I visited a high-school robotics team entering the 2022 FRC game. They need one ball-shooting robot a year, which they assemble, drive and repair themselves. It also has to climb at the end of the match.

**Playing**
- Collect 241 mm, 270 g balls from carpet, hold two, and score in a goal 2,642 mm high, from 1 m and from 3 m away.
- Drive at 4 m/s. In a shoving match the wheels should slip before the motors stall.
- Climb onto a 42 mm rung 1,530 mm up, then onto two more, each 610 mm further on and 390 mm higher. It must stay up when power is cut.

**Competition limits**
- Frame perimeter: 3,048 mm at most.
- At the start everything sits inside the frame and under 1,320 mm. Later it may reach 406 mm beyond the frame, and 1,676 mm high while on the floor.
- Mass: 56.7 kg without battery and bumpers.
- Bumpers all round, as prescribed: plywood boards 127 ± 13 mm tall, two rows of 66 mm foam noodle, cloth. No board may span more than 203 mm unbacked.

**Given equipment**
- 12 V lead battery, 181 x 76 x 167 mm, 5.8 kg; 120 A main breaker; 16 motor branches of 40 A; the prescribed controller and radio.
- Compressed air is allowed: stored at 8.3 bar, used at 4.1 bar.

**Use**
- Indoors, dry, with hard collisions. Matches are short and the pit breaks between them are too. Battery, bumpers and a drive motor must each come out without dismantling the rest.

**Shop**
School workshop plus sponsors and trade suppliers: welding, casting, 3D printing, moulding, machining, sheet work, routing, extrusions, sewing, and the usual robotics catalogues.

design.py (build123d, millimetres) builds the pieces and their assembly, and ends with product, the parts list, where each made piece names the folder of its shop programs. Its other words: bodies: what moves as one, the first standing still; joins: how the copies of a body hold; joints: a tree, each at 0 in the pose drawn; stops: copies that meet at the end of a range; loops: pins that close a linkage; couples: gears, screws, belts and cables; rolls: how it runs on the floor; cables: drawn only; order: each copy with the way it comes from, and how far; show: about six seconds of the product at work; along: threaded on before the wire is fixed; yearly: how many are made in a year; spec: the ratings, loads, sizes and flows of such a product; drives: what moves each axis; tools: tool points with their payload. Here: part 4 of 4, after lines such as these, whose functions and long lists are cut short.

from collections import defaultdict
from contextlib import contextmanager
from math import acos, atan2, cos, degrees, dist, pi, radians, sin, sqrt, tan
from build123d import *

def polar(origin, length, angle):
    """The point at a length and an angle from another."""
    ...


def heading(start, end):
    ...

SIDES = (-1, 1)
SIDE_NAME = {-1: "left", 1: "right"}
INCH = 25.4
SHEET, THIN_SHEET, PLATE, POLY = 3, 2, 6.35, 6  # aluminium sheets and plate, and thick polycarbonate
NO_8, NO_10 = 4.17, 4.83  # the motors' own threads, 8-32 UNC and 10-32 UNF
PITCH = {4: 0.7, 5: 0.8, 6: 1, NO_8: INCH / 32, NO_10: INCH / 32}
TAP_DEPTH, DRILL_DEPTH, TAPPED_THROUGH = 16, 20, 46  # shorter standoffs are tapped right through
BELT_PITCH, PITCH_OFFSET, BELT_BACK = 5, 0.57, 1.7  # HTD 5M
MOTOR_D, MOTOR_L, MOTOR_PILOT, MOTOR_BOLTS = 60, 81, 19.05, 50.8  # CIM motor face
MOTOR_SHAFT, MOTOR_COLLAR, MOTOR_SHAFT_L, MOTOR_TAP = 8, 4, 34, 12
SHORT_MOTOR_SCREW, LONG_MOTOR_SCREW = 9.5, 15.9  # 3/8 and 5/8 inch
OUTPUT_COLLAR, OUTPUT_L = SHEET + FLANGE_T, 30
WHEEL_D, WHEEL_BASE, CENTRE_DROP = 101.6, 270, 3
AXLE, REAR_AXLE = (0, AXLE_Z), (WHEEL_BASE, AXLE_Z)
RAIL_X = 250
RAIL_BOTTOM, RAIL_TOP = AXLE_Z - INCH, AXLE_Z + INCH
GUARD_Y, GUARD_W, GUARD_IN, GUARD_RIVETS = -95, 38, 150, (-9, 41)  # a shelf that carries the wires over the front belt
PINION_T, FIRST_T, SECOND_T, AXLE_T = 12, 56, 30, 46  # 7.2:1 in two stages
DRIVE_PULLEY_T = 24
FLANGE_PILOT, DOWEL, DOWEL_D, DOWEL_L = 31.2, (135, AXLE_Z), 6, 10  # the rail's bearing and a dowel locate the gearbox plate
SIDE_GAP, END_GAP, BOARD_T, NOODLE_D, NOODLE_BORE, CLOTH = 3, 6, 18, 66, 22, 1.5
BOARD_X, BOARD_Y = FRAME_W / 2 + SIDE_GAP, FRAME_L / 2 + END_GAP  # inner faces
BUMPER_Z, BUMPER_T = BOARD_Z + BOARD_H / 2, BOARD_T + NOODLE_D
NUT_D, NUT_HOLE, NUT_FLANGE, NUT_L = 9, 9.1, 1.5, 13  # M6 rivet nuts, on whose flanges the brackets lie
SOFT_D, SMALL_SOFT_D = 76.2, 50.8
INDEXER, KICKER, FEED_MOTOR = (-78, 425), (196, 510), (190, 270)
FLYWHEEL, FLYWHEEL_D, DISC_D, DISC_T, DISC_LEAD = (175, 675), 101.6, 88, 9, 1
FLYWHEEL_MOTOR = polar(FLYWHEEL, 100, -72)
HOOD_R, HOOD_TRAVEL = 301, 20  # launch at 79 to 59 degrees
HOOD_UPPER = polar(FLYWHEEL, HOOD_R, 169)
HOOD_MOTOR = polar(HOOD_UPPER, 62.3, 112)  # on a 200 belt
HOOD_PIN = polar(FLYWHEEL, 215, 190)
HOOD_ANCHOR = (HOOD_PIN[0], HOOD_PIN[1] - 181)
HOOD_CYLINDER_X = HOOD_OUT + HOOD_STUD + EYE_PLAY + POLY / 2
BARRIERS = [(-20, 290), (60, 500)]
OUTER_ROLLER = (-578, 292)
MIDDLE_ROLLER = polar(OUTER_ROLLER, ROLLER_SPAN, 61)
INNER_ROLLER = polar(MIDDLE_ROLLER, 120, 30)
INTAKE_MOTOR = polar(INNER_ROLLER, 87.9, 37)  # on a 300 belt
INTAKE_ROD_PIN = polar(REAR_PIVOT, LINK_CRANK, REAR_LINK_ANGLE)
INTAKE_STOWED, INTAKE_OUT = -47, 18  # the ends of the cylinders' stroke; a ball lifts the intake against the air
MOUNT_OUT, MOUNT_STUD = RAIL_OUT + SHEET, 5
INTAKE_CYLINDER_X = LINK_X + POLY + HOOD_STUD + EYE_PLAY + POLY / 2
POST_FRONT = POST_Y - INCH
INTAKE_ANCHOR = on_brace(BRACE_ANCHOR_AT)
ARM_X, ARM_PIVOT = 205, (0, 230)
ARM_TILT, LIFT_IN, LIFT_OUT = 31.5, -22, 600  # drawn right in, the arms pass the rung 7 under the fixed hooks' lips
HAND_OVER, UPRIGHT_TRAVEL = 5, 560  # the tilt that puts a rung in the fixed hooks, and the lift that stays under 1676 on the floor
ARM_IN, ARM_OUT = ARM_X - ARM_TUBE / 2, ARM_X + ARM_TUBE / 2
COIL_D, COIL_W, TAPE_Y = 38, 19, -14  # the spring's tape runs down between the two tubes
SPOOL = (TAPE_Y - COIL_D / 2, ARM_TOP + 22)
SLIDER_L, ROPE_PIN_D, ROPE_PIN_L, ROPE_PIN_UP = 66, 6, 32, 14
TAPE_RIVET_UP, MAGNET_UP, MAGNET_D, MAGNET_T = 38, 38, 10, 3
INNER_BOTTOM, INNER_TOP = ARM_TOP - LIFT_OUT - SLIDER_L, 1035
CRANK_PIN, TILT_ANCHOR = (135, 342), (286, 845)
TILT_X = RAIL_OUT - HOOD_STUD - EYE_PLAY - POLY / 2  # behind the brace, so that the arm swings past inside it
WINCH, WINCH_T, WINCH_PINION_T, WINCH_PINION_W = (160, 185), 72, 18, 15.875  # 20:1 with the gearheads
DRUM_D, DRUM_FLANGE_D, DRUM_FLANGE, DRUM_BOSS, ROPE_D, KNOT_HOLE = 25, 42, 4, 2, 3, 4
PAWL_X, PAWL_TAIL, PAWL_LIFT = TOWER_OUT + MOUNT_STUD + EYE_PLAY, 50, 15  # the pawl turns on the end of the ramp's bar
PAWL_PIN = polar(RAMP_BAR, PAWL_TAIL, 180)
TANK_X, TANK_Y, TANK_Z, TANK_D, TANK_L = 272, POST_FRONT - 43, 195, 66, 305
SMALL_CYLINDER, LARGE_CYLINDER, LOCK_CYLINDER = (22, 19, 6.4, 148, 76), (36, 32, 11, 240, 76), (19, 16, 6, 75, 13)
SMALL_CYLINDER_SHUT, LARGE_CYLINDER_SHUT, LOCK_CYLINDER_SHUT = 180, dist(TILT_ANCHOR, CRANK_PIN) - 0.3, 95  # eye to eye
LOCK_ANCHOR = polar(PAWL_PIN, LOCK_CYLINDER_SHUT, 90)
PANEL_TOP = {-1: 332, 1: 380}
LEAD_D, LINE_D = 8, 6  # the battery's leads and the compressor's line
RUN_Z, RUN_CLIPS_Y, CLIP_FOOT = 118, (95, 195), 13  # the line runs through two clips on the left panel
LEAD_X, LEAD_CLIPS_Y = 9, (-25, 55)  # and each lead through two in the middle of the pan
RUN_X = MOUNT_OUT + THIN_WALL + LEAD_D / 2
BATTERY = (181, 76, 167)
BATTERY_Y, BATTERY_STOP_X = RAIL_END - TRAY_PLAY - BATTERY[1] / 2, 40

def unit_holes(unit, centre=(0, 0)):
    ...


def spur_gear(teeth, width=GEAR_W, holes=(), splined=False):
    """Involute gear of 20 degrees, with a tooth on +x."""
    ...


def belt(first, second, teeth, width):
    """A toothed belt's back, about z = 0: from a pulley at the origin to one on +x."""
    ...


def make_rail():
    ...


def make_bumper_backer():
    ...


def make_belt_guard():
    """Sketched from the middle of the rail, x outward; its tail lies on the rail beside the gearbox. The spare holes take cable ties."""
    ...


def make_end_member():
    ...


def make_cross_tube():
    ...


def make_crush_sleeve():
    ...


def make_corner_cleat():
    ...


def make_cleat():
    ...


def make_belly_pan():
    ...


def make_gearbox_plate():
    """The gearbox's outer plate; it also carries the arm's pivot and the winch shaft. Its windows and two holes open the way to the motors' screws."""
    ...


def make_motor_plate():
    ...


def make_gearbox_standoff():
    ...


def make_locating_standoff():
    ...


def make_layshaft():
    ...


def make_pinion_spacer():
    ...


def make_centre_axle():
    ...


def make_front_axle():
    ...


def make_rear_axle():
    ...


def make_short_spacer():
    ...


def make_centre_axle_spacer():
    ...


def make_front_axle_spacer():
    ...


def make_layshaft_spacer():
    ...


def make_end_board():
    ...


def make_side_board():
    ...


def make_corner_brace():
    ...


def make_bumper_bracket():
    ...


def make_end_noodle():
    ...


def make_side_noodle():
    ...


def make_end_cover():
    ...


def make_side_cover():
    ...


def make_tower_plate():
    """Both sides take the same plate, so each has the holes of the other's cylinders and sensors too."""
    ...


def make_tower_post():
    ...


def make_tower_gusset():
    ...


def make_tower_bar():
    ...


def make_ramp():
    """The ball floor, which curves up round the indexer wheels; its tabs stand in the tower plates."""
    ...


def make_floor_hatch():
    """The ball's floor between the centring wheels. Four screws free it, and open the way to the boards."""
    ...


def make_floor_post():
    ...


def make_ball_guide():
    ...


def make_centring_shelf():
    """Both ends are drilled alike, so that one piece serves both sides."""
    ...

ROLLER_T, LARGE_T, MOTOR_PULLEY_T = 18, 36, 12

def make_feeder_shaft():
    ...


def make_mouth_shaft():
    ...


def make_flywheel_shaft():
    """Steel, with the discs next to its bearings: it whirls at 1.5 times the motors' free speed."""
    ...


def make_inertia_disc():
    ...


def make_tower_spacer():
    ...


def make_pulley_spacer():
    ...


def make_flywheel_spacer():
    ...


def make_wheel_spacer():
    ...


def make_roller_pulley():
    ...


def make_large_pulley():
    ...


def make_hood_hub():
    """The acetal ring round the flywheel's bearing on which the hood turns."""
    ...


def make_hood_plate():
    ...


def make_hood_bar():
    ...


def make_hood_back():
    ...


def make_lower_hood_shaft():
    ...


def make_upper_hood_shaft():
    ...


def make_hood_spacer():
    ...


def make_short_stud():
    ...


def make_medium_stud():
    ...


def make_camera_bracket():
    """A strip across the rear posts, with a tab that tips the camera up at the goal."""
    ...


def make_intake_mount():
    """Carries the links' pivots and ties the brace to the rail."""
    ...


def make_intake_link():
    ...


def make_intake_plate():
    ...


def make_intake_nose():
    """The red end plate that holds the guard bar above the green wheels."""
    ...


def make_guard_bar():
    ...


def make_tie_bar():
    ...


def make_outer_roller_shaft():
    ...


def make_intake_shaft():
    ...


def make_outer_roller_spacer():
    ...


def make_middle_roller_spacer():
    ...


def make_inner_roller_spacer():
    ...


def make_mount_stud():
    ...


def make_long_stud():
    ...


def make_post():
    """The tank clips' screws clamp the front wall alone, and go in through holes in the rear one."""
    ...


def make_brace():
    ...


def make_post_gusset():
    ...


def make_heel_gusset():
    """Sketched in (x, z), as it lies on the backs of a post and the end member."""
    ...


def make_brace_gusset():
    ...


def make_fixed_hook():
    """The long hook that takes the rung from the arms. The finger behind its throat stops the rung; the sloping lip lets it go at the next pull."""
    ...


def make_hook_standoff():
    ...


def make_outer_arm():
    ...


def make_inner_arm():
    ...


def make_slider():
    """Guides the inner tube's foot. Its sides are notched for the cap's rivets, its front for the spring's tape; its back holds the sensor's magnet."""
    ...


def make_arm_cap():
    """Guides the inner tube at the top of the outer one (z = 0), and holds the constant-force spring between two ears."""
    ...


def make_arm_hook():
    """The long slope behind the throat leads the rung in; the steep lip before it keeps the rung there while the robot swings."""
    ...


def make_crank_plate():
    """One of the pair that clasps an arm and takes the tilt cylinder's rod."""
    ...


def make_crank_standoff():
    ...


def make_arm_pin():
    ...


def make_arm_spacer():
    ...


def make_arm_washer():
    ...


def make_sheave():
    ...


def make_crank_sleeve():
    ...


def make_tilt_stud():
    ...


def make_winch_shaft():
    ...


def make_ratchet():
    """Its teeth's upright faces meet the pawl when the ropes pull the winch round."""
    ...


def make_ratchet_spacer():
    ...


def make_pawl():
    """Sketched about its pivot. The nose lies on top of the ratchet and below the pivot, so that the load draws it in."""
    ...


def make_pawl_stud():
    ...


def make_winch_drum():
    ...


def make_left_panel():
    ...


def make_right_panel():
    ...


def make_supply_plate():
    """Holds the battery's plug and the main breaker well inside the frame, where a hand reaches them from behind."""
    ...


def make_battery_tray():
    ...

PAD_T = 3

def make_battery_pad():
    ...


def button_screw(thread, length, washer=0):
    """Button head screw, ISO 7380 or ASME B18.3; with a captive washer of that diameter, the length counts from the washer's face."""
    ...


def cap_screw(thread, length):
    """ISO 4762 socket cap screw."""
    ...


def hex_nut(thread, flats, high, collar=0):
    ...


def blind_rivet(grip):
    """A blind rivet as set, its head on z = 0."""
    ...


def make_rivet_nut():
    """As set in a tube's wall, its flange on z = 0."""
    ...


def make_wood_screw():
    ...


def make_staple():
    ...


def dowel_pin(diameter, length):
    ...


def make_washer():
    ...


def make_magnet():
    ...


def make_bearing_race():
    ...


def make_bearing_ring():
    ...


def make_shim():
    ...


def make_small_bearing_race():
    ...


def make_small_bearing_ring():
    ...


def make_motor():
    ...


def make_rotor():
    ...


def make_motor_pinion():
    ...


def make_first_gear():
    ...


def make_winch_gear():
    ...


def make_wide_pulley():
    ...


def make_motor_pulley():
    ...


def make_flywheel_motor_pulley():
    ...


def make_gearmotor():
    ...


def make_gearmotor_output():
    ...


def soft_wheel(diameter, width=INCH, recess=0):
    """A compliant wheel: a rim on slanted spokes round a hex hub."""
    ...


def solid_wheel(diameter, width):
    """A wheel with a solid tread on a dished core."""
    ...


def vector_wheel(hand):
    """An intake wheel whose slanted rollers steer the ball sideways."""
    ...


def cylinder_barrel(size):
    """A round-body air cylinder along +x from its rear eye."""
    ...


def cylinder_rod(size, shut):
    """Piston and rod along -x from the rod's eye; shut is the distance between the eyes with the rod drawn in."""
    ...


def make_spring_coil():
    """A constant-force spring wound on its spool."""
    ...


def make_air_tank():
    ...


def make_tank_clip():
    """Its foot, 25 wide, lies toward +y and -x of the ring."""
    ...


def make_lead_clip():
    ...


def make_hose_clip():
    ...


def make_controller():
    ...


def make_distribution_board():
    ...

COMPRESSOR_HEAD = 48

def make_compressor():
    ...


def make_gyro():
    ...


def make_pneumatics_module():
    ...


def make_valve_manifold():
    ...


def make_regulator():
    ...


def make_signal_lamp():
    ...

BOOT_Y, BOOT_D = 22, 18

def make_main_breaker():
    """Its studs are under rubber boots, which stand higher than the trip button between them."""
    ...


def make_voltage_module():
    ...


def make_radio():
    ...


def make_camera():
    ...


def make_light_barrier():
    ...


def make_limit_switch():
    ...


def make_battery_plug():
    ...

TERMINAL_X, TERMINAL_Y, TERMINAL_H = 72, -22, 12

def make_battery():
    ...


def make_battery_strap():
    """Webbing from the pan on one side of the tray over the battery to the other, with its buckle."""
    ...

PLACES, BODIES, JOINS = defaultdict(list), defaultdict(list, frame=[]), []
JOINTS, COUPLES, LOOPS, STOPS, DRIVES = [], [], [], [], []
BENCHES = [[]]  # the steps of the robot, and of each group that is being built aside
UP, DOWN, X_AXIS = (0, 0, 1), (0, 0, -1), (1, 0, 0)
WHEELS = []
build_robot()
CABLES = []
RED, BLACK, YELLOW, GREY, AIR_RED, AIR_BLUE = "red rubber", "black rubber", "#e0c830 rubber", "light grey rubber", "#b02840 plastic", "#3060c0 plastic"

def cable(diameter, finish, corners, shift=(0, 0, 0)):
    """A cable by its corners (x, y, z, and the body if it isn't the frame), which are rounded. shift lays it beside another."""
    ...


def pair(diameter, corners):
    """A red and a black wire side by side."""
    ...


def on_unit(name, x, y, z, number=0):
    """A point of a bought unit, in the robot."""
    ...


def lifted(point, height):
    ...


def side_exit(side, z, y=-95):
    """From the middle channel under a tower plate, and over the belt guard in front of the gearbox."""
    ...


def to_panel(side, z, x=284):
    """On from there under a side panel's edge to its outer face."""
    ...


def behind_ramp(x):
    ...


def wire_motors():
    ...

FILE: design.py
def wire_supply():
    """The plug stands upright, with the battery's half on top."""
    top = RAIL_BOTTOM + SHEET + PAD_T + BATTERY[2] + TERMINAL_H
    plus_in, minus_in, plus_out, minus_out = (on_unit("Battery plug", x, y, 8) for y in (40, -40) for x in (-9, 9))
    plus, minus = ((side * TERMINAL_X, BATTERY_Y + TERMINAL_Y, top) for side in (1, -1))
    cable(LEAD_D, RED, [plus, lifted(plus, 245), (84, 290, 300), (84, 290, 400), lifted(plus_in, 400), plus_in])
    cable(LEAD_D, BLACK, [minus, lifted(minus, 245), (68, 292, 250), (68, 292, 392), lifted(minus_in, 392), minus_in])
    fed, out = on_unit("Main breaker", 0, -BOOT_Y - BOOT_D / 2, 30), on_unit("Main breaker", -BOOT_D / 2, BOOT_Y, 30)
    cable(LEAD_D, RED, [plus_out, (plus_out[0], 258, 240), lifted(fed, 240), fed])
    low = RAIL_BOTTOM + RUN_X - MOUNT_OUT

    def to_board(way):
        """Under the rear cross tube, through the clips on the pan, and round to a stud of the distribution board."""
        stud, x = on_unit("Distribution board", -91, way * 18, 30), way * LEAD_X
        return [(120 + 2 * x, 205, 42), (x, 150 - x, low), (x, -100 - x, low), (-98, -164, 46 + x), (-100, stud[1], stud[2] + (x - LEAD_X) / 6), stud]

    cable(LEAD_D, RED, [out, (226, *out[1:]), (222, 284, 160), (150, 284, 110), (146, 278, 50), *to_board(1)])
    cable(LEAD_D, BLACK, [minus_out, (minus_out[0], 258, 240), (112, 278, 170), (114, 276, 50), *to_board(-1)])


def wire_controls():
    def from_board(y):
        return [on_unit("Distribution board", 92, y, 24), on_unit("Distribution board", 92, y, 68)]

    def from_controller(x, y=GUARD_Y, z=90):
        """From a socket in the controller's lower edge, forward along the right panel, and in over the belt guard."""
        socket = on_unit("Controller", x, -73, 12)
        return [socket, lifted(socket, 126), *to_panel(1, 126)[::-1], side_exit(1, z, y)[1]]

    def to_radio(y):
        """Up between the voltage module and the controller, to a socket in the radio's front edge."""
        socket = on_unit("Radio", -64, y, 14)
        return [(socket[0], 46, socket[2]), socket]

    def up_to(name, x, y, z, lane):
        """Along a side panel to a terminal on one of its units."""
        end = on_unit(name, x, y, z)
        out = end[0] * (abs(end[0]) + 21) / abs(end[0])
        return [(out, end[1], lane), (out, *end[1:]), end]

    to_camera = [*behind_ramp(62)[:2], (62, 232, 222), (62, 232, 420), on_unit("Camera", -62, 0, 12), on_unit("Camera", -48, 0, 12)]
    pair(2, [*from_board(36), (96, -166, 112), (84, -108, 108), side_exit(1, 86, -102)[0], *from_controller(40, -102, 86)[::-1]])
    pair(2, [*from_board(24), (92, -160, 118), (60, -80, 140), (20, 90, 76), on_unit("Gyro", 10, 0, 50), on_unit("Gyro", 10, 0, 13)])
    cable(2.6, YELLOW, [*from_controller(26), side_exit(1, 90)[0], (0, -70, 76), on_unit("Gyro", -10, 0, 50), on_unit("Gyro", -10, 0, 13)])
    pair(2, [*from_board(12), (84, -160, 124), (62, -100, 146), *to_camera])
    pair(2, [*from_board(0), (96, -160, 112), (80, -106, 110), *side_exit(1, 82, -106), *to_panel(1, 145),
             *up_to("Voltage module", -15, -20, 21, 145)])
    pair(2, [*from_board(-12), (40, -165, 108), (-75, -108, 110), *side_exit(-1, 82, -106), *to_panel(-1, 145),
             *up_to("Pneumatics module", -18, 22, 21, 145)])
    pair(2, [on_unit("Voltage module", 15, 20, 21), on_unit("Voltage module", 15, 20, 36), (284, 46, 270), *to_radio(0)])
    network = on_unit("Controller", -71.5, 45, 14)
    cable(4, GREY, [network, (network[0], 46, network[2]), *to_radio(-22)])
    cable(4, GREY, [*to_camera[::-1], (66, -70, 146), (72, -84, 104), *side_exit(1, 92, -82), *to_panel(1, 149), (288, 52, 149), *to_radio(22)])
    pair(2, [*from_controller(12, -82, 94), side_exit(1, 94, -82)[0], *side_exit(-1, 94, -82), *to_panel(-1, 138), (-272, 150, 138),
             on_unit("Signal lamp", 0, 23, 6)])
    pair(2.6, [on_unit("Compressor", 0, 75, 35), on_unit("Compressor", 0, 95, 35), (-135, -100, 62), (-135, -98, 88), (-212, -95, 86),
               *to_panel(-1, 156), *up_to("Pneumatics module", -8, 22, 21, 156)])
    pair(1.6, [on_unit("Compressor", 14, 75, 25), on_unit("Compressor", 14, 95, 25), (-130, -104, 54), (-130, -102, 82), (-212, -99, 82),
               *to_panel(-1, 162), *up_to("Pneumatics module", -1, 22, 21, 162)])
    for x in (6, 13, 20, 27):
        pair(1.6, [on_unit("Pneumatics module", x, 22, 21), on_unit("Pneumatics module", x, 22, 38),
                   on_unit("Valve manifold", (x - 16.5) * 2.86, -26, 42), on_unit("Valve manifold", (x - 16.5) * 2.86, -26, 30)])
    for number, (y, z) in enumerate(BARRIERS):
        cable(2.6, GREY, [*from_controller(-10 * number, -80), (148, -80, 90), (146, -78, 200), *[(142, 22, 245), (142, 22, z - 60)] * number,
                          (141, y, z - 30), on_unit("Light barrier", 0, -8, 8, number)])
    for number, side in enumerate(SIDES):
        arm, x = f"arm {SIDE_NAME[side]}", side * (ARM_IN - SHEET - 6)
        cable(2.6, GREY, [*from_controller(-24 - 10 * number, -84, 96), (x, -84, 96), (x, -60, 215),
                          (x, -10, 275, arm), (x, 58, 335, arm),
                          (side * (ARM_IN + 12), 64, 322, arm), on_unit("Limit switch", 0, -side * 27, 6, number) + (arm,),
                          on_unit("Limit switch", 0, -side * 7, 6, number) + (arm,)])


def barrel_port(name, x, anchor, pin, size, front, way):
    """The last two corners of a hose that ends on a cylinder; way: the side of the barrel, in the side view."""
    turn = heading(anchor, pin)
    at = polar(anchor, size[3] - 22 if front else 28, turn)
    return [(x, *polar(at, size[0] / 2 + out, turn + 90 * way), name) for out in (22, 0)]


HOSE_Y = 246  # hoses cross behind the tower, clear of the battery's way out and of the arms' swing


def run_air():
    tank_low, tank_high = TANK_Z - 12, TANK_Z + TANK_L + 12
    head = on_unit("Compressor", 0, COMPRESSOR_HEAD, 101)
    cable(LINE_D, AIR_RED, [head, lifted(head, 148), (-215, -196, 146), (-226, -150, 116), (-226, -96, 112), (-RUN_X, -88, RUN_Z),
                            (-RUN_X, TANK_Y, RUN_Z), (-TANK_X, TANK_Y, tank_low)])
    half = [(TANK_X - 8, TANK_Y, tank_low + 4), (225, TANK_Y, tank_low + 4), (170, HOSE_Y, 208)]
    cable(LINE_D, AIR_RED, [(-x, y, z) for x, y, z in half] + half[::-1])
    inlet = on_unit("Regulator", 30, -19, 12)
    cable(LINE_D, AIR_RED, [(-TANK_X, TANK_Y - 8, tank_high - 6), (-TANK_X, 215, tank_high - 6), lifted(inlet, 440), inlet])
    cable(LINE_D, AIR_BLUE, [on_unit("Regulator", -42, 0, 10), on_unit("Regulator", -62, 0, 10), on_unit("Valve manifold", 68, 0, 8),
                             on_unit("Valve manifold", 46, 0, 8)])
    for front, finish in enumerate((AIR_RED, AIR_BLUE)):
        lane = 340 + 8 * front

        def from_valve(number, y):
            """Out of a valve's port, and up to the top of the side panel."""
            x, row = 20 * number - 30, 18 * front - 9
            return [on_unit("Valve manifold", x, row, 38), on_unit("Valve manifold", x, row, 43), (-307, y, 300), (-296, y, lane)]

        def over_to(number, x=None):
            """Round the back of the tower at that valve's own height: as far as x, or to the top of the right panel."""
            left = [(-288, 212, lane), (-230, 212, lane), (-228, HOSE_Y, 246 - 9 * number - 4.5 * front)]
            rise = PANEL_TOP[1] - PANEL_TOP[-1]
            return left + ([(x, *left[-1][1:])] if x else [(-x, y, z + rise * (z == lane)) for x, y, z in left[::-1]])

        for side in SIDES:
            name = SIDE_NAME[side]
            port = barrel_port(f"intake cylinder {name}", side * INTAKE_CYLINDER_X, INTAKE_ANCHOR, INTAKE_ROD_PIN, SMALL_CYLINDER, front, 1)
            way = from_valve(0, 5)[:3] if side < 0 else [*from_valve(0, 5), *over_to(0), (298, 40, lane + 48), (302, 10, 310)]
            cable(4, finish, [*way, *port])
            y, z = polar(TILT_ANCHOR, LARGE_CYLINDER[3] - 22 if front else 36, heading(TILT_ANCHOR, CRANK_PIN))
            port = [(side * (TILT_X + LARGE_CYLINDER[0] / 2 + out), y, z, f"tilt cylinder {name}") for out in (22, 0)]
            cable(4, finish, [*from_valve(1, 85), *over_to(1) * (side > 0), (side * 292, 190, 540), *port])
        port = barrel_port("hood cylinder", HOOD_CYLINDER_X, HOOD_ANCHOR, HOOD_PIN, SMALL_CYLINDER, front, -1)
        cable(4, finish, [*from_valve(2, 95), *over_to(2, 168), (167, 200, 400), (162, 30, port[0][2] - 20), *port])
        if not front:
            cable(4, finish, [*from_valve(3, 105), *over_to(3, 174), (174, 205, 300),
                              *barrel_port("lock cylinder", HOOD_CYLINDER_X, LOCK_ANCHOR, PAWL_PIN, LOCK_CYLINDER, front, 1)])


def run_ropes():
    for side in SIDES:
        x, arm, lift = side * ARM_X, f"arm {SIDE_NAME[side]}", f"lift {SIDE_NAME[side]}"
        cable(ROPE_D, "#c8c8c0 fabric", [(x, WINCH[0], WINCH[1] + (DRUM_D + ROPE_D) / 2, "winch"), (x, -19.5, ARM_PIVOT[1] - 12.5, arm),
                                         (x, -1, INNER_BOTTOM + ROPE_PIN_UP - 3, lift)])
        cable(0.5, "stainless steel", [(x, TAPE_Y, SPOOL[1], arm), (x, TAPE_Y, INNER_BOTTOM + TAPE_RIVET_UP, lift)])


wire_supply()
wire_motors()
wire_controls()
run_air()
run_ropes()

# ======== What each piece is ========
ALU, BENT_ALU, SHAFT_ALU, ACETAL = "aluminium 6061-T6", "aluminium 5052-H32", "aluminium 7075-T6", "acetal (POM)"
GEAR_STEEL, DISC_STEEL = "alloy steel 42CrMo4", "steel C45"
BLUE_CLOTH = "#1c34b4 fabric"
MADE = [  # material, finish, pieces
    (ALU, "aluminium", ["Rail", "End member", "Cross tube", "Corner cleat", "Cleat", "Crush sleeve", "Belly pan", "Bumper backer", "Belt guard",
                        "Gearbox plate", "Motor plate", "Gearbox standoff", "Locating standoff", "Corner brace", "Bumper bracket", "Tower plate",
                        "Tower post", "Tower gusset", "Centring shelf", "Supply plate", "Hood plate", "Intake mount", "Post", "Brace", "Post gusset",
                        "Heel gusset", "Brace gusset", "Fixed hook", "Hook standoff", "Outer arm", "Inner arm", "Arm hook", "Crank plate",
                        "Crank standoff", "Winch drum", "Short stud", "Medium stud", "Mount stud", "Long stud", "Tilt stud", "Pawl stud",
                        "Crank sleeve", "Tower spacer", "Pulley spacer", "Flywheel spacer", "Hood spacer", "Ball guide", "Floor post"]),
    (ALU, "#a02a24 paint", ["Intake nose"]),
    (BENT_ALU, "aluminium", ["Hood back", "Camera bracket", "Battery tray", "Ramp"]),
    (SHAFT_ALU, "aluminium", ["Centre axle", "Front axle", "Rear axle", "Tower bar", "Feeder shaft", "Mouth shaft", "Hood bar", "Lower hood shaft",
                              "Upper hood shaft", "Tie bar", "Outer roller shaft", "Intake shaft", "Winch shaft"]),
    (SHAFT_ALU, "black paint", ["Guard bar"]),
    (GEAR_STEEL, "blackened steel", ["Layshaft", "Arm pin"]),
    (DISC_STEEL, "blackened steel", ["Inertia disc", "Flywheel shaft", "Ratchet", "Pawl"]),
    (ACETAL, "black plastic", ["Short spacer", "Centre axle spacer", "Front axle spacer", "Layshaft spacer", "Wheel spacer", "Ratchet spacer",
                               "Outer roller spacer", "Middle roller spacer", "Inner roller spacer", "Hood hub", "Arm spacer", "Arm washer", "Sheave"]),
    ("PA12", "dark grey plastic", ["Roller pulley", "Large pulley", "Pinion spacer"]),
    ("PA12", "light grey plastic", ["Slider", "Arm cap"]),
    ("PC", "clear", ["Floor hatch", "Intake plate", "Intake link", "Left panel", "Right panel"]),
    ("plywood", "plywood", ["End board", "Side board"]),
    ("foam", "#2f6fd0 foam", ["End noodle", "Side noodle"]),
    ("fabric", BLUE_CLOTH, ["End cover", "Side cover"]),
    ("rubber", "black rubber", ["Battery pad"]),
]


def thread(male, diameter, start, end):
    return {"male": male, "d": diameter, "pitch": PITCH[diameter], "from": list(start), "to": list(end)}


def bought(name, finish, grams=None, material=None, **more):
    return {"bought": name, "finish": finish, **({"grams": grams} if grams else {}), **({"material": material} if material else {}), **more}

def electric(unit_name, name, finish, grams):
    return {unit_name: bought(name, finish, grams, threads=[thread(False, 4, (*hole, 0), (*hole, 7)) for hole in unit_holes(unit_name)])}


def stock_gear(teeth, face, bore, steel=True):
    kind, finish, material = ("hardened steel", "blackened steel", GEAR_STEEL) if steel else ("hard anodised", "dark grey paint", SHAFT_ALU)
    return bought(f"spur gear {teeth} teeth, 20 DP, {face} inch face, {bore}, {kind}", finish, material=material)


def stock_pulley(teeth, belt_width, bore):
    return bought(f"aluminium timing pulley HTD 5M, {teeth} teeth, for a {belt_width} mm belt, {bore}", "black paint", material=ALU)


def inch_screw(name, diameter, length):
    return bought(name + ", with locking patch", "blackened steel", material="bolt steel 23MnB4",
                  threads=[thread(True, diameter, (0, 0, 0), (0, 0, -length))])


def belt_name(first, second, teeth, width):
    span, (d1, d2) = dist(first, second), (count * BELT_PITCH / pi for count in teeth)
    length = 2 * span + pi * (d1 + d2) / 2 + (d1 - d2) ** 2 / 4 / span
    return f"timing belt HTD {BELT_PITCH * round(length / BELT_PITCH)}-5M-{width}"


BELTS = {"Drive belt": (AXLE, REAR_AXLE, (DRIVE_PULLEY_T, DRIVE_PULLEY_T), 15),
         "Flywheel belt": (FLYWHEEL, FLYWHEEL_MOTOR, (DRIVE_PULLEY_T, DRIVE_PULLEY_T), 15),
         "Indexer belt": (INDEXER, FEED_MOTOR, (LARGE_T, ROLLER_T), 9), "Kicker belt": (KICKER, FEED_MOTOR, (ROLLER_T, ROLLER_T), 9),
         "Hood motor belt": (HOOD_UPPER, HOOD_MOTOR, (ROLLER_T, MOTOR_PULLEY_T), 9),
         "Roller belt": (OUTER_ROLLER, MIDDLE_ROLLER, (ROLLER_T, ROLLER_T), 9),
         "Inner roller belt": (MIDDLE_ROLLER, INNER_ROLLER, (ROLLER_T, ROLLER_T), 9),
         "Intake motor belt": (INNER_ROLLER, INTAKE_MOTOR, (LARGE_T, MOTOR_PULLEY_T), 9)}
FACE_THREADS = [thread(False, NO_10, (way * MOTOR_BOLTS / 2, 0, 0), (way * MOTOR_BOLTS / 2, 0, -MOTOR_TAP)) for way in SIDES]
FALCON = "brushless motor 12 V 400 W with controller and encoder (Falcon 500)"
FALCON_GEARED = "brushless gear motor 12 V 400 W, 5:1, with controller and encoder"
HEX_BEARING, ROUND_BEARING = "flanged ball bearing FR8ZZ, 1/2 inch hex bore", "flanged ball bearing FR6ZZ"
SMALL_AIR, LARGE_AIR = "air cylinder 19 bore x 76 stroke", "air cylinder 32 bore x 76 stroke, long rod"
LOCK_AIR = "air cylinder 16 bore x 13 stroke, single-acting, spring return"
ON_HEX, ON_SPLINE = "1/2 inch hex bore", "Falcon spline bore"
BOUGHT = {
    "Motor": bought(FALCON, "black paint", 475, threads=FACE_THREADS),
    "Rotor": bought(FALCON, "steel", 26, threads=[thread(False, NO_8, (0, 0, MOTOR_SHAFT_L), (0, 0, MOTOR_SHAFT_L - MOTOR_TAP))]),
    "Short motor screw": inch_screw("button head screw 10-32 x 3/8", NO_10, SHORT_MOTOR_SCREW),
    "Long motor screw": inch_screw("button head screw 10-32 x 5/8", NO_10, LONG_MOTOR_SCREW),
    "Rotor screw": inch_screw("button head screw 8-32 x 3/8 with captive washer", NO_8, SHORT_MOTOR_SCREW),
    "Motor pinion": stock_gear(PINION_T, "3/4", ON_SPLINE), "First gear": stock_gear(FIRST_T, "3/8", ON_HEX, steel=False),
    "Second gear": stock_gear(SECOND_T, "3/8", ON_HEX), "Axle gear": stock_gear(AXLE_T, "3/8", ON_HEX),
    "Winch pinion": stock_gear(WINCH_PINION_T, "5/8", ON_HEX), "Winch gear": stock_gear(WINCH_T, "3/8", ON_HEX, steel=False),
    "Wide pulley": stock_pulley(DRIVE_PULLEY_T, 15, ON_HEX), "Motor pulley": stock_pulley(MOTOR_PULLEY_T, 9, ON_SPLINE),
    "Flywheel motor pulley": stock_pulley(DRIVE_PULLEY_T, 15, ON_SPLINE),
    "Gearmotor": bought(FALCON_GEARED, "black paint", 740, threads=FACE_THREADS),
    "Gearmotor output": bought(FALCON_GEARED, "steel", 70, threads=[thread(False, 6, (0, 0, OUTPUT_L), (0, 0, OUTPUT_L - TAP_DEPTH))]),
    "Bearing race": bought(HEX_BEARING, "steel", 13), "Bearing ring": bought(HEX_BEARING, "steel", 8),
    "Small bearing race": bought(ROUND_BEARING, "steel", 8), "Small bearing ring": bought(ROUND_BEARING, "steel", 4),
    "Small cylinder": bought(SMALL_AIR, "stainless steel", 100), "Small piston rod": bought(SMALL_AIR, "chrome", 40),
    "Large cylinder": bought(LARGE_AIR, "stainless steel", 400), "Large piston rod": bought(LARGE_AIR, "chrome", 380),
    "Lock cylinder": bought(LOCK_AIR, "stainless steel", 50), "Lock piston rod": bought(LOCK_AIR, "chrome", 20),
    "Drive wheel": bought("traction wheel 4 x 1 inch, hex bore", "dark grey rubber", 190),
    "Flywheel": bought("urethane wheel 4 x 2 inch, 60A, hex bore", "dark grey rubber", 340),
    "Centring wheel": bought("compliant wheel 4 inch, 60A, hex bore", "black rubber", 100),
    "Green wheel": bought("compliant wheel 3 inch, 35A, hex bore", "#58d41e rubber", 66),
    "Maroon wheel": bought("compliant wheel 3 inch, 45A, hex bore", "#6a2038 rubber", 66),
    "Grey wheel": bought("compliant wheel 3 inch, 60A, hex bore", "dark grey rubber", 66),
    "White wheel": bought("compliant wheel 2 inch, 50A, white, hex bore", "#e8e8e8 rubber", 32),
    "Blue wheel": bought("compliant wheel 2 inch, 50A, blue, hex bore", "#26248c rubber", 32),
    "Yellow wheel": bought("compliant wheel 2 inch, 30A, hex bore", "#d8a818 rubber", 32),
    "Black wheel": bought("compliant wheel 2 inch, 60A, hex bore", "black rubber", 32),
    "Left vector wheel": bought("vectored intake wheel 2 inch, left hand", "dark grey plastic", 34),
    "Right vector wheel": bought("vectored intake wheel 2 inch, right hand", "dark grey plastic", 34),
    "Spring coil": bought("constant-force spring 33 N, 19 wide, 840 long, on its spool", "stainless steel", 75),
    "Air tank": bought("air tank 574 ml, 8.6 bar", "black plastic", 290),
    "Tank clip": bought("tank clip 66 mm", "black plastic", 18,
                        threads=[thread(False, 5, (RAIL_X - TANK_X, POST_FRONT - TANK_Y, 0), (RAIL_X - TANK_X, POST_FRONT - TANK_Y - 12, 0))]),
    "Battery": bought("sealed lead battery 12 V 18 Ah with insulating terminal boots", "dark grey plastic", 5800),
    "Battery strap": bought("webbing strap 25 mm with buckle", "black fabric", 30, "fabric"),
    "Lead clip": bought("cushioned cable clamp (P-clip) for 8 mm", "black rubber", 6, "mild steel S235"),
    "Hose clip": bought("cushioned cable clamp (P-clip) for 6 mm", "black rubber", 6, "mild steel S235"),
    "Shim": bought("shim ring DIN 988 10 x 16 x 0.3", "steel", 0.3),
    "Rope pin": {"bought": f"ISO2338 {ROPE_PIN_D}x{ROPE_PIN_L}"}, "Magnet": {"bought": f"MAGNET {MAGNET_D}x{MAGNET_T}"},
    "Dowel": {"bought": f"ISO2338 {DOWEL_D}x{DOWEL_L}"}, "Washer M6": {"bought": "ISO7089 M6"},
    "Wood screw": {"bought": "WOOD 4x16"}, "Staple": bought("staple 11 x 10", "zinc steel", 0.2),
    "Rivet nut": bought("blind rivet nut M6 with flat head, for a grip of 3", "zinc steel", 4, set=True,
                        threads=[thread(False, 6, (0, 0, NUT_FLANGE), (0, 0, -NUT_L))]),
    "Locknut M5": {"bought": "ISO7040 M5"}, "Locknut M6": {"bought": "ISO7040 M6"},
    **electric("Controller", "robot controller 12 V 5 W (roboRIO)", "light grey plastic", 330),
    **electric("Distribution board", "power distribution board 12 V, 16 branches with breakers and 5 fused outlets", "dark grey plastic", 800),
    **electric("Compressor", "air compressor 12 V 120 W, 8.3 bar, with relief valve and pressure switch", "aluminium", 1200),
    **electric("Gyro", "gyro 12 V 0.5 W, CAN", "black plastic", 30),
    **electric("Pneumatics module", "pneumatics control module 12 V, CAN", "dark grey plastic", 65),
    **electric("Valve manifold", "manifold with four 5/2 solenoid valves 12 V 1 W, three with flow controls", "#d8d8dc plastic", 420),
    **electric("Regulator", "air regulator 4.1 bar with two gauges and vent valve", "brass", 330),
    **electric("Signal lamp", "signal lamp 12 V 1 W", "#f08018 plastic", 70),
    **electric("Main breaker", "main breaker switch 120 A with insulating terminal boots", "black plastic", 140),
    **electric("Voltage module", "voltage regulator module 12 V 2 A", "dark grey plastic", 50),
    **electric("Radio", "radio 12 V 6 W", "white plastic", 160),
    **electric("Camera", "target camera with lamps 12 V 10 W", "#2a3a2c plastic", 110),
    **electric("Light barrier", "reflex light sensor 5 V", "black plastic", 12),
    **electric("Limit switch", "magnetic limit sensor 5 V", "black plastic", 8),
    **electric("Battery plug", "two-pole battery plug pair 120 A (SB50)", "red plastic", 80),
    **{name: bought(belt_name(*size), "black rubber", material="rubber") for name, size in BELTS.items()},
}
PATCHED = ("Screw M4x8", "Screw M5x16")  # they hold the clear panels' units and the hatch, which liquid thread locker would crack
for name in PLACES:
    if name.startswith("Screw"):
        BOUGHT[name] = {"bought": "ISO7380 " + name.split()[1] + (" with locking patch" if name in PATCHED else "")}
    elif name.startswith("Cap screw"):
        BOUGHT[name] = {"bought": "ISO4762 " + name.split()[2]}
    elif name.startswith("Washer screw"):
        diameter, length = map(int, name.split(" M")[1].split("x"))
        BOUGHT[name] = bought(f"button head screw M{diameter}x{length} with captive washer and locking patch", "blackened steel",
                              material="bolt steel 23MnB4", threads=[thread(True, diameter, (0, 0, 0), (0, 0, -length))])
    elif name.startswith("Rivet") and name not in BOUGHT:
        BOUGHT[name] = bought(f"blind rivet 4.8 for a grip of {name.split()[1]}", "aluminium", 0.8, set=True)


HANGING_LOAD = 1000  # N: the robot's weight as it swings on a rung, shared by four hook plates
ARM_THROAT, FIXED_THROAT = (-86, 1052), (-17, 1056)


def copies(name, piece):
    return [place * piece for place in PLACES[name]]


if __name__ == "__main__":
    assembly = Compound(children=[
        *copies("Rail", make_rail()),  # Rail
        *copies("End member", make_end_member()),  # End member
        *copies("Corner cleat", make_corner_cleat()),  # Corner cleat
        *copies("Rivet 6", blind_rivet(6)),  # Rivet 6
        *copies("Belly pan", make_belly_pan()),  # Belly pan
        *copies("Bumper backer", make_bumper_backer()),  # Bumper backer
        *copies("Rivet nut", make_rivet_nut()),  # Rivet nut
        *copies("Cross tube", make_cross_tube()),  # Cross tube
        *copies("Cap screw M5x90", cap_screw(5, 90)),  # Cap screw M5x90
        *copies("Locknut M5", hex_nut(5, 8, 4.7, 1.5)),  # Locknut M5
        *copies("Bearing race", make_bearing_race()),  # Bearing race
        *copies("Bearing ring", make_bearing_ring()),  # Bearing ring
        *copies("Centre axle", make_centre_axle()),  # Centre axle
        *copies("Front axle", make_front_axle()),  # Front axle
        *copies("Rear axle", make_rear_axle()),  # Rear axle
        *copies("Gearbox plate", make_gearbox_plate()),  # Gearbox plate
        *copies("Dowel", dowel_pin(DOWEL_D, DOWEL_L)),  # Dowel
        *copies("Crush sleeve", make_crush_sleeve()),  # Crush sleeve
        *copies("Washer screw M5x40", button_screw(5, 40, washer=15)),  # Washer screw M5x40
        *copies("Gearbox standoff", make_gearbox_standoff()),  # Gearbox standoff
        *copies("Locating standoff", make_locating_standoff()),  # Locating standoff
        *copies("Washer screw M5x16", button_screw(5, 16, washer=15)),  # Washer screw M5x16
        *copies("Washer screw M5x45", button_screw(5, 45, washer=15)),  # Washer screw M5x45
        *copies("Screw M5x16", button_screw(5, 16)),  # Screw M5x16
        *copies("Short spacer", make_short_spacer()),  # Short spacer
        *copies("Wide pulley", make_wide_pulley()),  # Wide pulley
        *copies("Washer screw M6x12", button_screw(6, 12, washer=18)),  # Washer screw M6x12
        *copies("Drive belt", belt(*BELTS["Drive belt"])),  # Drive belt
        *copies("Front axle spacer", make_front_axle_spacer()),  # Front axle spacer
        *copies("Axle gear", spur_gear(AXLE_T)),  # Axle gear
        *copies("Centre axle spacer", make_centre_axle_spacer()),  # Centre axle spacer
        *copies("Small bearing race", make_small_bearing_race()),  # Small bearing race
        *copies("Small bearing ring", make_small_bearing_ring()),  # Small bearing ring
        *copies("Shim", make_shim()),  # Shim
        *copies("Layshaft", make_layshaft()),  # Layshaft
        *copies("Layshaft spacer", make_layshaft_spacer()),  # Layshaft spacer
        *copies("Second gear", spur_gear(SECOND_T)),  # Second gear
        *copies("First gear", make_first_gear()),  # First gear
        *copies("Motor plate", make_motor_plate()),  # Motor plate
        *copies("Motor", make_motor()),  # Motor
        *copies("Rotor", make_rotor()),  # Rotor
        *copies("Motor pinion", make_motor_pinion()),  # Motor pinion
        *copies("Pinion spacer", make_pinion_spacer()),  # Pinion spacer
        *copies("Long motor screw", button_screw(NO_10, LONG_MOTOR_SCREW)),  # Long motor screw
        *copies("Rotor screw", button_screw(NO_8, SHORT_MOTOR_SCREW, washer=12)),  # Rotor screw
        *copies("Belt guard", make_belt_guard()),  # Belt guard
        *copies("Controller", make_controller()),  # Controller
        *copies("Screw M4x8", button_screw(4, 8)),  # Screw M4x8
        *copies("Distribution board", make_distribution_board()),  # Distribution board
        *copies("Compressor", make_compressor()),  # Compressor
        *copies("Gyro", make_gyro()),  # Gyro
        *copies("Battery plug", make_battery_plug()),  # Battery plug
        *copies("Floor post", make_floor_post()),  # Floor post
        *copies("Screw M5x12", button_screw(5, 12)),  # Screw M5x12
        *copies("Battery tray", make_battery_tray()),  # Battery tray
        *copies("Cleat", make_cleat()),  # Cleat
        *copies("Battery pad", make_battery_pad()),  # Battery pad
        *copies("Battery", make_battery()),  # Battery
        *copies("Battery strap", make_battery_strap()),  # Battery strap
        *copies("Rivet 4.6", blind_rivet(4.6)),  # Rivet 4.6
        *copies("Tower plate", make_tower_plate()),  # Tower plate
        *copies("Tower post", make_tower_post()),  # Tower post
        *copies("Centring shelf", make_centring_shelf()),  # Centring shelf
        *copies("Hood hub", make_hood_hub()),  # Hood hub
        *copies("Screw M5x20", button_screw(5, 20)),  # Screw M5x20
        *copies("Short motor screw", button_screw(NO_10, SHORT_MOTOR_SCREW)),  # Short motor screw
        *copies("Gearmotor", make_gearmotor()),  # Gearmotor
        *copies("Gearmotor output", make_gearmotor_output()),  # Gearmotor output
        *copies("Winch pinion", spur_gear(WINCH_PINION_T, WINCH_PINION_W)),  # Winch pinion
        *copies("Tower bar", make_tower_bar()),  # Tower bar
        *copies("Ramp", make_ramp()),  # Ramp
        *copies("Ball guide", make_ball_guide()),  # Ball guide
        *copies("Feeder shaft", make_feeder_shaft()),  # Feeder shaft
        *copies("Mouth shaft", make_mouth_shaft()),  # Mouth shaft
        *copies("Pulley spacer", make_pulley_spacer()),  # Pulley spacer
        *copies("Tower spacer", make_tower_spacer()),  # Tower spacer
        *copies("Grey wheel", soft_wheel(SOFT_D)),  # Grey wheel
        *copies("Wheel spacer", make_wheel_spacer()),  # Wheel spacer
        *copies("Black wheel", soft_wheel(SMALL_SOFT_D)),  # Black wheel
        *copies("Flywheel shaft", make_flywheel_shaft()),  # Flywheel shaft
        *copies("Inertia disc", make_inertia_disc()),  # Inertia disc
        *copies("Flywheel spacer", make_flywheel_spacer()),  # Flywheel spacer
        *copies("Flywheel", solid_wheel(FLYWHEEL_D, 2 * INCH)),  # Flywheel
        *copies("Pawl", make_pawl()),  # Pawl
        *copies("Pawl stud", make_pawl_stud()),  # Pawl stud
        *copies("Lock cylinder", cylinder_barrel(LOCK_CYLINDER)),  # Lock cylinder
        *copies("Lock piston rod", cylinder_rod(LOCK_CYLINDER, LOCK_CYLINDER_SHUT)),  # Lock piston rod
        *copies("Washer M6", make_washer()),  # Washer M6
        *copies("Screw M6x35", button_screw(6, 35)),  # Screw M6x35
        *copies("Light barrier", make_light_barrier()),  # Light barrier
        *copies("Washer screw M6x40", button_screw(6, 40, washer=18)),  # Washer screw M6x40
        *copies("Hood plate", make_hood_plate()),  # Hood plate
        *copies("Hood bar", make_hood_bar()),  # Hood bar
        *copies("Hood back", make_hood_back()),  # Hood back
        *copies("Lower hood shaft", make_lower_hood_shaft()),  # Lower hood shaft
        *copies("Hood spacer", make_hood_spacer()),  # Hood spacer
        *copies("Blue wheel", soft_wheel(SMALL_SOFT_D)),  # Blue wheel
        *copies("Upper hood shaft", make_upper_hood_shaft()),  # Upper hood shaft
        *copies("Yellow wheel", soft_wheel(SMALL_SOFT_D)),  # Yellow wheel
        *copies("Roller pulley", make_roller_pulley()),  # Roller pulley
        *copies("Motor pulley", make_motor_pulley()),  # Motor pulley
        *copies("Hood motor belt", belt(*BELTS["Hood motor belt"])),  # Hood motor belt
        *copies("Roller belt", belt(*BELTS["Roller belt"])),  # Roller belt
        *copies("Short stud", make_short_stud()),  # Short stud
        *copies("Medium stud", make_medium_stud()),  # Medium stud
        *copies("Small cylinder", cylinder_barrel(SMALL_CYLINDER)),  # Small cylinder
        *copies("Small piston rod", cylinder_rod(SMALL_CYLINDER, SMALL_CYLINDER_SHUT)),  # Small piston rod
        *copies("Washer screw M6x30", button_screw(6, 30, washer=18)),  # Washer screw M6x30
        *copies("Locknut M6", hex_nut(6, 10, 5.2, 1.8)),  # Locknut M6
        *copies("Washer screw M6x35", button_screw(6, 35, washer=18)),  # Washer screw M6x35
        *copies("Large pulley", make_large_pulley()),  # Large pulley
        *copies("Indexer belt", belt(*BELTS["Indexer belt"])),  # Indexer belt
        *copies("Kicker belt", belt(*BELTS["Kicker belt"])),  # Kicker belt
        *copies("Flywheel motor pulley", make_flywheel_motor_pulley()),  # Flywheel motor pulley
        *copies("Flywheel belt", belt(*BELTS["Flywheel belt"])),  # Flywheel belt
        *copies("Camera bracket", make_camera_bracket()),  # Camera bracket
        *copies("Camera", make_camera()),  # Camera
        *copies("Supply plate", make_supply_plate()),  # Supply plate
        *copies("Tower gusset", make_tower_gusset()),  # Tower gusset
        *copies("Centring wheel", soft_wheel(FLYWHEEL_D, recess=3)),  # Centring wheel
        *copies("Floor hatch", make_floor_hatch()),  # Floor hatch
        *copies("Ratchet spacer", make_ratchet_spacer()),  # Ratchet spacer
        *copies("Ratchet", make_ratchet()),  # Ratchet
        *copies("Winch gear", make_winch_gear()),  # Winch gear
        *copies("Winch drum", make_winch_drum()),  # Winch drum
        *copies("Winch shaft", make_winch_shaft()),  # Winch shaft
        *copies("Post", make_post()),  # Post
        *copies("Post gusset", make_post_gusset()),  # Post gusset
        *copies("Heel gusset", make_heel_gusset()),  # Heel gusset
        *copies("Brace", make_brace()),  # Brace
        *copies("Intake mount", make_intake_mount()),  # Intake mount
        *copies("Brace gusset", make_brace_gusset()),  # Brace gusset
        *copies("Fixed hook", make_fixed_hook()),  # Fixed hook
        *copies("Hook standoff", make_hook_standoff()),  # Hook standoff
        *copies("Outer arm", make_outer_arm()),  # Outer arm
        *copies("Inner arm", make_inner_arm()),  # Inner arm
        *copies("Slider", make_slider()),  # Slider
        *copies("Rope pin", dowel_pin(ROPE_PIN_D, ROPE_PIN_L)),  # Rope pin
        *copies("Rivet 1.6", blind_rivet(1.6)),  # Rivet 1.6
        *copies("Magnet", make_magnet()),  # Magnet
        *copies("Arm cap", make_arm_cap()),  # Arm cap
        *copies("Spring coil", make_spring_coil()),  # Spring coil
        *copies("Screw M5x45", button_screw(5, 45)),  # Screw M5x45
        *copies("Arm hook", make_arm_hook()),  # Arm hook
        *copies("Crank plate", make_crank_plate()),  # Crank plate
        *copies("Limit switch", make_limit_switch()),  # Limit switch
        *copies("Crank sleeve", make_crank_sleeve()),  # Crank sleeve
        *copies("Crank standoff", make_crank_standoff()),  # Crank standoff
        *copies("Sheave", make_sheave()),  # Sheave
        *copies("Arm pin", make_arm_pin()),  # Arm pin
        *copies("Arm spacer", make_arm_spacer()),  # Arm spacer
        *copies("Arm washer", make_arm_washer()),  # Arm washer
        *copies("Washer screw M6x90", button_screw(6, 90, washer=18)),  # Washer screw M6x90
        *copies("Large cylinder", cylinder_barrel(LARGE_CYLINDER)),  # Large cylinder
        *copies("Large piston rod", cylinder_rod(LARGE_CYLINDER, LARGE_CYLINDER_SHUT)),  # Large piston rod
        *copies("Tilt stud", make_tilt_stud()),  # Tilt stud
        *copies("Washer screw M6x80", button_screw(6, 80, washer=18)),  # Washer screw M6x80
        *copies("Left panel", make_left_panel()),  # Left panel
        *copies("Valve manifold", make_valve_manifold()),  # Valve manifold
        *copies("Pneumatics module", make_pneumatics_module()),  # Pneumatics module
        *copies("Regulator", make_regulator()),  # Regulator
        *copies("Signal lamp", make_signal_lamp()),  # Signal lamp
        *copies("Hose clip", make_hose_clip()),  # Hose clip
        *copies("Air tank", make_air_tank()),  # Air tank
        *copies("Tank clip", make_tank_clip()),  # Tank clip
        *copies("Drive wheel", solid_wheel(WHEEL_D, INCH)),  # Drive wheel
        *copies("Right panel", make_right_panel()),  # Right panel
        *copies("Main breaker", make_main_breaker()),  # Main breaker
        *copies("Voltage module", make_voltage_module()),  # Voltage module
        *copies("Radio", make_radio()),  # Radio
        *copies("Lead clip", make_lead_clip()),  # Lead clip
        *copies("End board", make_end_board()),  # End board
        *copies("Side board", make_side_board()),  # Side board
        *copies("Corner brace", make_corner_brace()),  # Corner brace
        *copies("Bumper bracket", make_bumper_bracket()),  # Bumper bracket
        *copies("Wood screw", make_wood_screw()),  # Wood screw
        *copies("Side noodle", make_side_noodle()),  # Side noodle
        *copies("Side cover", make_side_cover()),  # Side cover
        *copies("Staple", make_staple()),  # Staple
        *copies("End noodle", make_end_noodle()),  # End noodle
        *copies("End cover", make_end_cover()),  # End cover
        *copies("Intake plate", make_intake_plate()),  # Intake plate
        *copies("Intake nose", make_intake_nose()),  # Intake nose
        *copies("Guard bar", make_guard_bar()),  # Guard bar
        *copies("Tie bar", make_tie_bar()),  # Tie bar
        *copies("Outer roller shaft", make_outer_roller_shaft()),  # Outer roller shaft
        *copies("Outer roller spacer", make_outer_roller_spacer()),  # Outer roller spacer
        *copies("Green wheel", soft_wheel(SOFT_D)),  # Green wheel
        *copies("Intake shaft", make_intake_shaft()),  # Intake shaft
        *copies("Middle roller spacer", make_middle_roller_spacer()),  # Middle roller spacer
        *copies("White wheel", soft_wheel(SMALL_SOFT_D)),  # White wheel
        *copies("Inner roller spacer", make_inner_roller_spacer()),  # Inner roller spacer
        *copies("Maroon wheel", soft_wheel(SOFT_D)),  # Maroon wheel
        *copies("Left vector wheel", vector_wheel(-1)),  # Left vector wheel
        *copies("Right vector wheel", vector_wheel(1)),  # Right vector wheel
        *copies("Washer screw M6x20", button_screw(6, 20, washer=18)),  # Washer screw M6x20
        *copies("Inner roller belt", belt(*BELTS["Inner roller belt"])),  # Inner roller belt
        *copies("Intake motor belt", belt(*BELTS["Intake motor belt"])),  # Intake motor belt
        *copies("Long stud", make_long_stud()),  # Long stud
        *copies("Intake link", make_intake_link()),  # Intake link
        *copies("Washer screw M6x45", button_screw(6, 45, washer=18)),  # Washer screw M6x45
        *copies("Mount stud", make_mount_stud()),  # Mount stud
        *copies("Washer screw M6x25", button_screw(6, 25, washer=18)),  # Washer screw M6x25
        *copies("Washer screw M6x65", button_screw(6, 65, washer=18)),  # Washer screw M6x65
    ])

product = {
    "name": "FRC ball-shooting robot",
    "yearly": 1,
    "pieces": {**{name: {"folder": name.lower().replace(" ", "_"), "material": material, "finish": finish} for material, finish, names in MADE
                  for name in names}, **BOUGHT},
    "bodies": dict(BODIES),
    "joins": JOINS,
    "joints": JOINTS,
    "stops": STOPS,
    "loops": LOOPS,
    "couples": COUPLES,
    "drives": DRIVES,
    # Supply: battery 12 V 18 Ah -> SB50 plug -> 120 A main breaker (the stop: it cuts everything) -> distribution board, in 13 mm2 cable (d 8).
    # Motor rails, 12 V: 16 branches with 40 A breakers, each a 3.3 mm2 pair (d 3.6) to a motor with its own driver and encoder, held to 80 A peak:
    #   drive 6, winch 2, flywheel 2, indexer, kicker, hood rollers, intake, centring wheels 2.
    # Fused rails, 12 V, pairs of d 2: controller 10 A; gyro and camera 5 A; pneumatics module 20 A; voltage module 20 A -> 12 V 2 A -> radio.
    # Pneumatics module: compressor 10 A (pair of d 2.6), its pressure switch, and four valves of 0.1 A (pairs of d 1.6):
    #   intake, arm tilt, hood, winch lock (the lifts' brake: without power its valve vents, and the pawl drops in).
    # Controller: CAN (yellow) through the gyro, all 16 motors and the pneumatics module to the terminator on the distribution board;
    #   5 V inputs (grey) for two light barriers and two lift limit sensors; an output for the signal lamp;
    #   Ethernet (grey, d 4) to the radio, and from there to the camera.
    # Air: compressor -> two tanks at 8.3 bar -> regulator, 4.1 bar -> valves -> flow controls -> cylinders; the winch lock's line is unthrottled.
    #   The flow controls are opened from shut until a stroke takes 1 s (intake, on its rod side alone), 0.8 s (arm tilt) and 0.5 s (hood).
    "cables": CABLES,
    "order": BENCHES[0],
    "rolls": {"along": [0, -1, 0], "wheels": WHEELS},
    "tools": [{"on": "Outer roller shaft-1", "at": [0, *OUTER_ROLLER], "payload_kg": 0.54}],
    "show": [{"move": {"intake": INTAKE_OUT}, "seconds": 0.5},  # collect
             {"move": {"roll": 500, "outer roller": 1080, "centring wheel left": 720, "centring wheel right": -720, "indexer": 540}, "seconds": 1.4},
             {"move": {"intake": INTAKE_STOWED, "hood": -HOOD_TRAVEL, "flywheel": -720, "upper hood roller": 720}, "seconds": 0.8},  # aim
             {"move": {"flywheel": -2160, "upper hood roller": 2160, "kicker": -720, "indexer": 1080}, "seconds": 1, "steady": True},  # shoot
             {"move": {"roll": 200, "hood": 0, "winch lock": PAWL_LIFT}, "seconds": 0.5},  # line up under the rung
             {"move": {"lift left": UPRIGHT_TRAVEL}, "seconds": 0.6},  # reach for it
             {"move": {"lift left": LIFT_IN}, "seconds": 0.7},  # pull up
             {"move": {"arm left": -HAND_OVER, "arm right": -HAND_OVER, "winch lock": 0}, "seconds": 0.3},  # bring the rung under the fixed hooks
             {"move": {"winch lock": PAWL_LIFT}, "seconds": 0.2},
             {"move": {"arm left": -ARM_TILT, "arm right": -ARM_TILT, "lift left": LIFT_OUT}, "seconds": 0.8}],  # let it into them, and reach for the next
    "spec": {"grams": 67000,  # an estimate: a robot near the rules' 56.7 kg, with battery and bumpers
             "size": [2 * (BOARD_X + BUMPER_T + CLOTH), None, None], "volts": 12, "watts": 1440, "ip": 0,
             "loads": [{"on": f"{hook}-{number}", "newtons": HANGING_LOAD / 4, "way": UP,
                        "at": [PLACES[hook][number - 1].position.X + SHEET / 2, *throat]}
                       for hook, throat in (("Arm hook", ARM_THROAT), ("Fixed hook", FIXED_THROAT)) for number in range(1, 5)]},
}
